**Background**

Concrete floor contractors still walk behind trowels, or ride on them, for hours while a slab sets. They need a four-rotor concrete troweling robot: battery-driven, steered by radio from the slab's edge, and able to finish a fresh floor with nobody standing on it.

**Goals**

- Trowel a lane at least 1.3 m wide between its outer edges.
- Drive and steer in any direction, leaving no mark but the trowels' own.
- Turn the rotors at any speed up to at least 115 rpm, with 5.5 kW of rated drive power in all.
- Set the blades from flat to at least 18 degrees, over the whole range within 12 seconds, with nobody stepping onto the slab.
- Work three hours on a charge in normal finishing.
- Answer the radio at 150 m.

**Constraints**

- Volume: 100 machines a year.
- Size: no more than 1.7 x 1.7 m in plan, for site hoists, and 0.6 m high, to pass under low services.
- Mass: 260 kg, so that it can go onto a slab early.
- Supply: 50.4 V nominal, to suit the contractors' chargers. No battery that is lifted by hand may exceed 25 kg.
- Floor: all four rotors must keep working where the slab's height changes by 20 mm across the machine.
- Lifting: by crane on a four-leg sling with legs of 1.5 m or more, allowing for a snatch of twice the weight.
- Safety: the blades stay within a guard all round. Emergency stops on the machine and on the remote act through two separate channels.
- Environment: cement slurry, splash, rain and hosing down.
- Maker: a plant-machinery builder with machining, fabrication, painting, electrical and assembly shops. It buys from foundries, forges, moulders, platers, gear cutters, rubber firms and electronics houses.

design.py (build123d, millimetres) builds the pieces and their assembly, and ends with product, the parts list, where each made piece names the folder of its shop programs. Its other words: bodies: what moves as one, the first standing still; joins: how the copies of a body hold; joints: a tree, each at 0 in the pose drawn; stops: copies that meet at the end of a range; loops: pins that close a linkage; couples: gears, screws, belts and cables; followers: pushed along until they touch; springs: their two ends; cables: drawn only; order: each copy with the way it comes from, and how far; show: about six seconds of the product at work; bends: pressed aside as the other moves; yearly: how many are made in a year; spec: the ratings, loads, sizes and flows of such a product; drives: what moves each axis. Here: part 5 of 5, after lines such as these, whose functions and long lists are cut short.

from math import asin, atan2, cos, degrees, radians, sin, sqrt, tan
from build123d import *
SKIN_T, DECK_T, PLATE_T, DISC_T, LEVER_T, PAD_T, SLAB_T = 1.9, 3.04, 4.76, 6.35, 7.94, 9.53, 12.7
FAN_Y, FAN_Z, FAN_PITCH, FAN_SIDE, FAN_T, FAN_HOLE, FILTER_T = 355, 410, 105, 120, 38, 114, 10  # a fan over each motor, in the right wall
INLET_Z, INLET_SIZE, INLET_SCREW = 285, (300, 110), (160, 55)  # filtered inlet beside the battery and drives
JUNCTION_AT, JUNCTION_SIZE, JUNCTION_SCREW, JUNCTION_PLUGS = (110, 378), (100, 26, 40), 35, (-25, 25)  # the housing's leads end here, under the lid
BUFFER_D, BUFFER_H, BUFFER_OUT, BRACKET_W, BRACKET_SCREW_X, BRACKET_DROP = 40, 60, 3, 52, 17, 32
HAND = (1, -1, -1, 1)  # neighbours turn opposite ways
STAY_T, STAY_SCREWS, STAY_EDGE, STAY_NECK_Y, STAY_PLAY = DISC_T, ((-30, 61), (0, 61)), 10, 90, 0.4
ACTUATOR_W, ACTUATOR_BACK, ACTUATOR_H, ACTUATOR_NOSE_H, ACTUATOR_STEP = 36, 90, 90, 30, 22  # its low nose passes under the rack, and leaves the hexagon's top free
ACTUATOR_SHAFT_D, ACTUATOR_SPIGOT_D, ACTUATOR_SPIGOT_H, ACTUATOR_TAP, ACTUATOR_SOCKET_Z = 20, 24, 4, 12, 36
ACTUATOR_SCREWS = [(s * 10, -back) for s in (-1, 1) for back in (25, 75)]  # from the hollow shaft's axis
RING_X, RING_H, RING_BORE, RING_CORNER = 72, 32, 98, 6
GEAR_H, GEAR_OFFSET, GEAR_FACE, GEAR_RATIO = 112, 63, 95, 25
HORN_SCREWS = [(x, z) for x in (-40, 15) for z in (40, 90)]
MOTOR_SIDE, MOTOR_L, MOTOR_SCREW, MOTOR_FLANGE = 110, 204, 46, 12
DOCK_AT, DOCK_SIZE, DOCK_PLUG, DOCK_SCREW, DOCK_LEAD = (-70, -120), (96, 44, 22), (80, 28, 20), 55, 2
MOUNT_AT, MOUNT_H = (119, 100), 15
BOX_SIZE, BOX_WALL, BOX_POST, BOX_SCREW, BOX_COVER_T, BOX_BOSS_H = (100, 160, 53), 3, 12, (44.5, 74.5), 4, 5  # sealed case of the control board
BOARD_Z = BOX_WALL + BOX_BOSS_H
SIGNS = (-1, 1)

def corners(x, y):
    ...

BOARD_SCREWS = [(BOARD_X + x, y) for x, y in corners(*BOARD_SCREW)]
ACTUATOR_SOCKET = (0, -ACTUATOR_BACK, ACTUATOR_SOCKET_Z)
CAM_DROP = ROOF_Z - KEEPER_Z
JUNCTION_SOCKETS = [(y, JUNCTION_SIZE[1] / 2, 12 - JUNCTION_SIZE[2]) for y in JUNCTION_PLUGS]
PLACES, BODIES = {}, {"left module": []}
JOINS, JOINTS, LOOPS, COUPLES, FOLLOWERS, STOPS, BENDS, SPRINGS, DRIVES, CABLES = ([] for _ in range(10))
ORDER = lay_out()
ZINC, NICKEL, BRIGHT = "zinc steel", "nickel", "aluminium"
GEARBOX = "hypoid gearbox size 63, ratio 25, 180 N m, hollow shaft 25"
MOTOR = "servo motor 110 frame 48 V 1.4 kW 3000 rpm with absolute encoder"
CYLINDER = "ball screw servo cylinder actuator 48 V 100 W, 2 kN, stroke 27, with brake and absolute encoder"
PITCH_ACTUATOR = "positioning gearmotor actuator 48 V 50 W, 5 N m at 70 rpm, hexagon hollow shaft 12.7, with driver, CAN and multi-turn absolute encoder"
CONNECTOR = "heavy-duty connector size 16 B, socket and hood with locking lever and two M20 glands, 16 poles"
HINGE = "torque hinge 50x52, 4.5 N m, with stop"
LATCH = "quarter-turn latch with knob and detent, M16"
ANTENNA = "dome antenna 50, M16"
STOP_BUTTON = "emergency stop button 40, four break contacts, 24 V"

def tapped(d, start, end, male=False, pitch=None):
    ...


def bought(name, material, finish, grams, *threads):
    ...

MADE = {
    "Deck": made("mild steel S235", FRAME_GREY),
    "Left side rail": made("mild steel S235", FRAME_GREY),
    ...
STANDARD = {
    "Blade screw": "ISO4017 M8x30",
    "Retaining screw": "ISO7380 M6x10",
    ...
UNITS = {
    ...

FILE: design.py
    "Gearbox case": bought(GEARBOX, "aluminium", "#9fb0c0 paint", 3500, *[tapped(8, (x, -RING_X, z), (x, 16 - RING_X, z)) for x, z in HORN_SCREWS],
                         *[tapped(5, (*p, GEAR_H), (*p, GEAR_H - 12)) for p in STAY_SCREWS],
                         *[tapped(8, (GEAR_OFFSET + x, GEAR_FACE, GEAR_H / 2 + z), (GEAR_OFFSET + x, GEAR_FACE - 14, GEAR_H / 2 + z)) for x, z in corners(MOTOR_SCREW, MOTOR_SCREW)]),
    "Gearbox output": bought(GEARBOX, "steel", "steel", 1900),
    "Gearbox input": bought(GEARBOX, "steel", "steel", 600),
    "Motor case": bought(MOTOR, "aluminium", "black paint", 4300),
    "Motor rotor": bought(MOTOR, "steel", "steel", 1800),
    "Cylinder body": bought(CYLINDER, "aluminium", "dark grey paint", 1450),
    "Cylinder rod": bought(CYLINDER, "steel", "chrome", 250),
    "Pitch actuator case": bought(PITCH_ACTUATOR, "aluminium", "dark grey paint", 750, *[tapped(5, (*p, 0), (*p, ACTUATOR_TAP)) for p in ACTUATOR_SCREWS],
                                  tapped(12, ACTUATOR_SOCKET, (0, 10 - ACTUATOR_BACK, ACTUATOR_SOCKET_Z), pitch=1)),
    "Pitch actuator shaft": bought(PITCH_ACTUATOR, "steel", "blackened steel", 50),
    "Pitch plug": bought("angled M12 plug, B-coded, 5 poles, 60 V 4 A, with screw lock", "PA6", "black plastic", 25, tapped(12, (0, 0, 0), (0, 0, -9), male=True, pitch=1)),
    "Edge clip": bought("edge clip for plate 3 to 6, with cable tie", "PA6", "black plastic", 3),
    "Pitch crank": bought("hand crank with 1/2 inch hexagon socket, throw 80", "steel", ZINC, 260),
    "Crank clip": bought("tool clip 10 with M4 insert", "PA6", "black plastic", 4, tapped(4, (0, 0, 0), (0, 0, 8))),
    "Buffer": bought("rubber buffer 40x60, 55 Shore A, with M8 insert", "rubber NR", "black rubber", 105, tapped(8, (0, 0, BUFFER_H), (0, 0, BUFFER_H - 10))),
    "Link socket": bought(CONNECTOR, "aluminium", "#2b312d paint", 190),
    "Left link plug": bought(CONNECTOR, "aluminium", "#2b312d paint", 300),
    "Right link plug": bought(CONNECTOR, "aluminium", "#2b312d paint", 300),
    "Hinge base": bought(HINGE, "zinc", "black paint", 42),
    "Hinge leaf": bought(HINGE, "zinc", "black paint", 32),
    "Latch body": bought(LATCH, "zinc", "black paint", 16, tapped(16, (0, 0, 0), (0, 0, -17), male=True)),
    "Latch knob": bought(LATCH, "zinc", "#4a2a26 plastic", 40, tapped(5, (0, 0, 0.1 - CAM_DROP - PLATE_T), (0, 0, 7 - CAM_DROP))),
    "Antenna base": bought(ANTENNA, "zinc", "black plastic", 50, tapped(16, (0, 0, 0), (0, 0, -14), male=True)),
    "Antenna dome": bought(ANTENNA, "ASA", "#f3f3e6 plastic", 25),
    "Stop button": bought(STOP_BUTTON, "PA6", "red plastic", 70, tapped(22, (0, 0, 0), (0, 0, -14), male=True)),
    "Stop button nut": bought("ring nut M22x1", "PA6", "black plastic", 4, tapped(22, (0, 0, 0), (0, 0, 6))),
    "Fan": bought("fan 120x38 24 V 9 W IP55 with M4 inserts", "PBT-GF30", "black plastic", 280, *[tapped(4, (*p, 0), (*p, -10)) for p in corners(FAN_PITCH / 2, FAN_PITCH / 2)]),
    "Fan grille": bought("louvred outlet grille 120 with filter mat", "ASA", "grey plastic", 50),
    "Air filter": bought("louvred inlet filter 336x130 IP54 with M4 inserts", "ASA", "grey plastic", 160, *[tapped(4, (*p, 0), (*p, FILTER_T)) for p in corners(*INLET_SCREW)]),
    "Junction box": bought("junction box with two M12 sockets, 12 and 5 poles", "PA6", "black plastic", 110, *[tapped(4, (s * JUNCTION_SCREW, 0, 0), (s * JUNCTION_SCREW, 0, -8)) for s in SIGNS],
                         *[tapped(12, (x, y, z), (x, y - 10, z), pitch=1) for x, y, z in JUNCTION_SOCKETS]),
    "Harness plug": bought("angled M12 plug, keyed, with screw lock", "PA6", "black plastic", 25, tapped(12, (0, 0, 0), (0, 0, -9), male=True, pitch=1)),
    "Battery": bought("lithium battery pack 50.4 V 60 Ah with BMS protection, thermistors, isolator and charging socket", "steel", "#27303a paint", 20000),
    "Battery dock": bought("blind-mate battery connector 150 A, floating contacts, with 4 signal poles", "PA6-GF30", "black plastic", 130, *[tapped(4, (s * DOCK_SCREW, 0, 0), (s * DOCK_SCREW, 0, -6)) for s in SIGNS]),
    "Spin drive": bought("servo drive 48 V 40 A, 80 A peak, CAN, safe torque off", "aluminium", "black paint", 750),
    "Tilt drive": bought("twin servo drive 48 V 2 x 4 A, 12 A peak, CAN, brake outputs", "aluminium", "black paint", 380),
    "Radio receiver": bought("radio control receiver 24 V 2 W, 200 m, CAN, with four force-guided stop contacts", "ABS", "yellow plastic", 90),
    "Safety relay": bought("two-channel safety relay 24 V 2 W, three force-guided contacts, cross-fault detection, monitored reset", "PC", "yellow plastic", 200),
    "Contactor": bought("DC contactor 150 A with precharge and mirror contact, 24 V 2 W coil", "PA6-GF30", "black plastic", 400),
    "Fuse holder": bought("fuse holder with 100 A 80 V fuse and 5 A tap", "PA6-GF30", "dark grey plastic", 90),
    "Converter": bought("DC-DC converter 48 V to 24 V 120 W", "aluminium", "aluminium", 220),
    "Distribution block": bought("two-pole distribution block 160 A with four fused outlets, finger-safe", "PA6", "grey plastic", 210),
    "Control box": bought("flanged enclosure 160x100x53 IP66 with M3 and M4 inserts", "PC", "grey plastic", 180, *[tapped(4, (*p, BOX_SIZE[2]), (*p, BOX_SIZE[2] - 10)) for p in corners(*BOX_SCREW)],
                          *[tapped(3, (*p, BOARD_Z), (*p, BOX_WALL)) for p in BOARD_SCREWS]),
    "Box gasket": bought("sponge gasket of the enclosure 160x100", "foam", "black rubber", 2),
    "Box cover": bought("cover of the enclosure 160x100", "PC", "grey plastic", 75),
    "Grommet": bought("sealing grommet IP67 for a 12 hole, cable 4 to 7", "rubber EPDM", "black rubber", 1),
    "Rubber mount": bought("rubber mount 20x15 with M6 stud and M6 insert", "rubber NR", "black rubber", 14, tapped(6, (0, 0, 0), (0, 0, -10), male=True), tapped(6, (0, 0, MOUNT_H), (0, 0, MOUNT_H - 8))),
}


def work(turns, screw_turns, main=(0, 0, 0, 0), side=(0, 0, 0, 0)):
    """All four rotors turn on while they lean and their blades are pitched."""
    move = {f"spin {k + 1}": HAND[k] * 360 * turns for k in range(4)} | {f"pitch screw {k + 1}": 360 * screw_turns for k in range(4)}
    move |= {f"main tilt {k + 1}": main[k] for k in range(4)} | {f"side tilt {k + 1}": side[k] for k in range(4)}
    return {"move": move, "seconds": 1.5, "steady": True}


product = {
    "name": "Four-rotor concrete troweling robot",
    "yearly": 100,
    "pieces": {**{name: {"folder": name.lower().replace(" ", "_"), **entry} for name, entry in MADE.items()}, **{name: {"bought": size} for name, size in STANDARD.items()}, **UNITS},
    "bodies": BODIES,
    # Screws in tapped metal, and the jam nuts, go in with medium threadlocker.
    "joins": JOINS,
    # Rubber buffers centre the links, and steel stops end their 3 degrees. The tilts' 5 end in the controller; the cylinders bottom at 5.2.
    # The pitch actuators' encoders end the travel just short of the pitch nut's stops.
    # Pitch screw, fork, plate and arms have no stops of their own: their ranges are what the pitch nut's two stops leave them
    "joints": JOINTS,
    "stops": STOPS,
    "loops": LOOPS,
    "couples": COUPLES,
    # The return springs and the floor's push on the blades keep arm, plate, collar and fork in touch
    "followers": FOLLOWERS,
    "bends": BENDS,
    "springs": SPRINGS,
    "drives": DRIVES,
    # Rails of each module; no power passes from one module to the other:
    #   48 V, for the two spin motors 70 A rated and 122 A peak: battery with isolator - dock - 100 A fuse - contactor - distribution block, 16 mm2.
    #   The block's fused outlets: 50 A to each spin drive, by two single cores of 10 mm2; 10 A to each tilt drive with its pitch actuator.
    #   24 V, 5 A: converter, fed from the fuse holder's 5 A tap ahead of the contactor - control board; 5 V and 3.3 V are made on the board.
    # Each spin motor, 35 A rated and 61 A peak: its spin drive, by three orange cores of 10 mm2; its encoder by the green lead.
    #   The controller takes a rotor's tilt back when its motor passes the rated current.
    # Each tilt cylinder, 3 A rated and 6 A peak, with its brake and encoder: one channel of a tilt drive, by one hybrid lead.
    # Each pitch actuator, 1.3 A rated and 1.6 A peak, with its own driver and encoder: 48 V and CAN, looped on from the tilt drive's terminals by one
    #   hybrid lead of 0.75 mm2. The contactor cuts it with the other drives.
    # Violet leads: CAN and 24 V logic supply, from the board to the drives, the battery's management and the receiver; the upper loop cable carries CAN.
    # Yellow leads, the stop circuit: each module's safety relay watches two separate channels, each through a contact of both buttons and of
    #   the radio stop, by the lower loop cable. One output feeds the contactor, the two others the spin drives' two safe-torque-off inputs, in
    #   leads that carry no other 24 V. The board's reset contact works through the contactor's mirror contact, so a welded contactor bars a restart.
    # Two fans, 0.75 A: the board, by the junction box. Antenna: the receiver.
    # Leads with several cores are drawn as one, and the plugs at drives and board and the ties on the fixed runs are left out
    "cables": CABLES,
    # Bearing rings go in by pairs, as sold; coating, wiring and setting the shim and height screws fall between these steps
    "order": ORDER,
    "show": [
        work(1.5, 1.5, main=(4, 4, -4, -4)),
        work(3, 3, main=(-4, -4, 4, 4)),
        work(4.5, 1.5, side=(4, 4, -4, -4)),
        work(6, 0),
    ],
    # 5500 W is the rating; the three hours hold at the mean draw of a pour, 1.8 kW, most of which is run at low speed on a wet slab.
    "spec": {"size": [1530, 1525, 530], "grams": 260000, "volts": 50.4, "watts": 5500, "run_hours": 3,
             "loads": [{"on": "Long blade-1", "newtons": 640, "way": [0, 0, 1]}, *[{"joint": drive["joint"], "newton_metres": drive["rated"]} for drive in DRIVES[:4]]]},
}
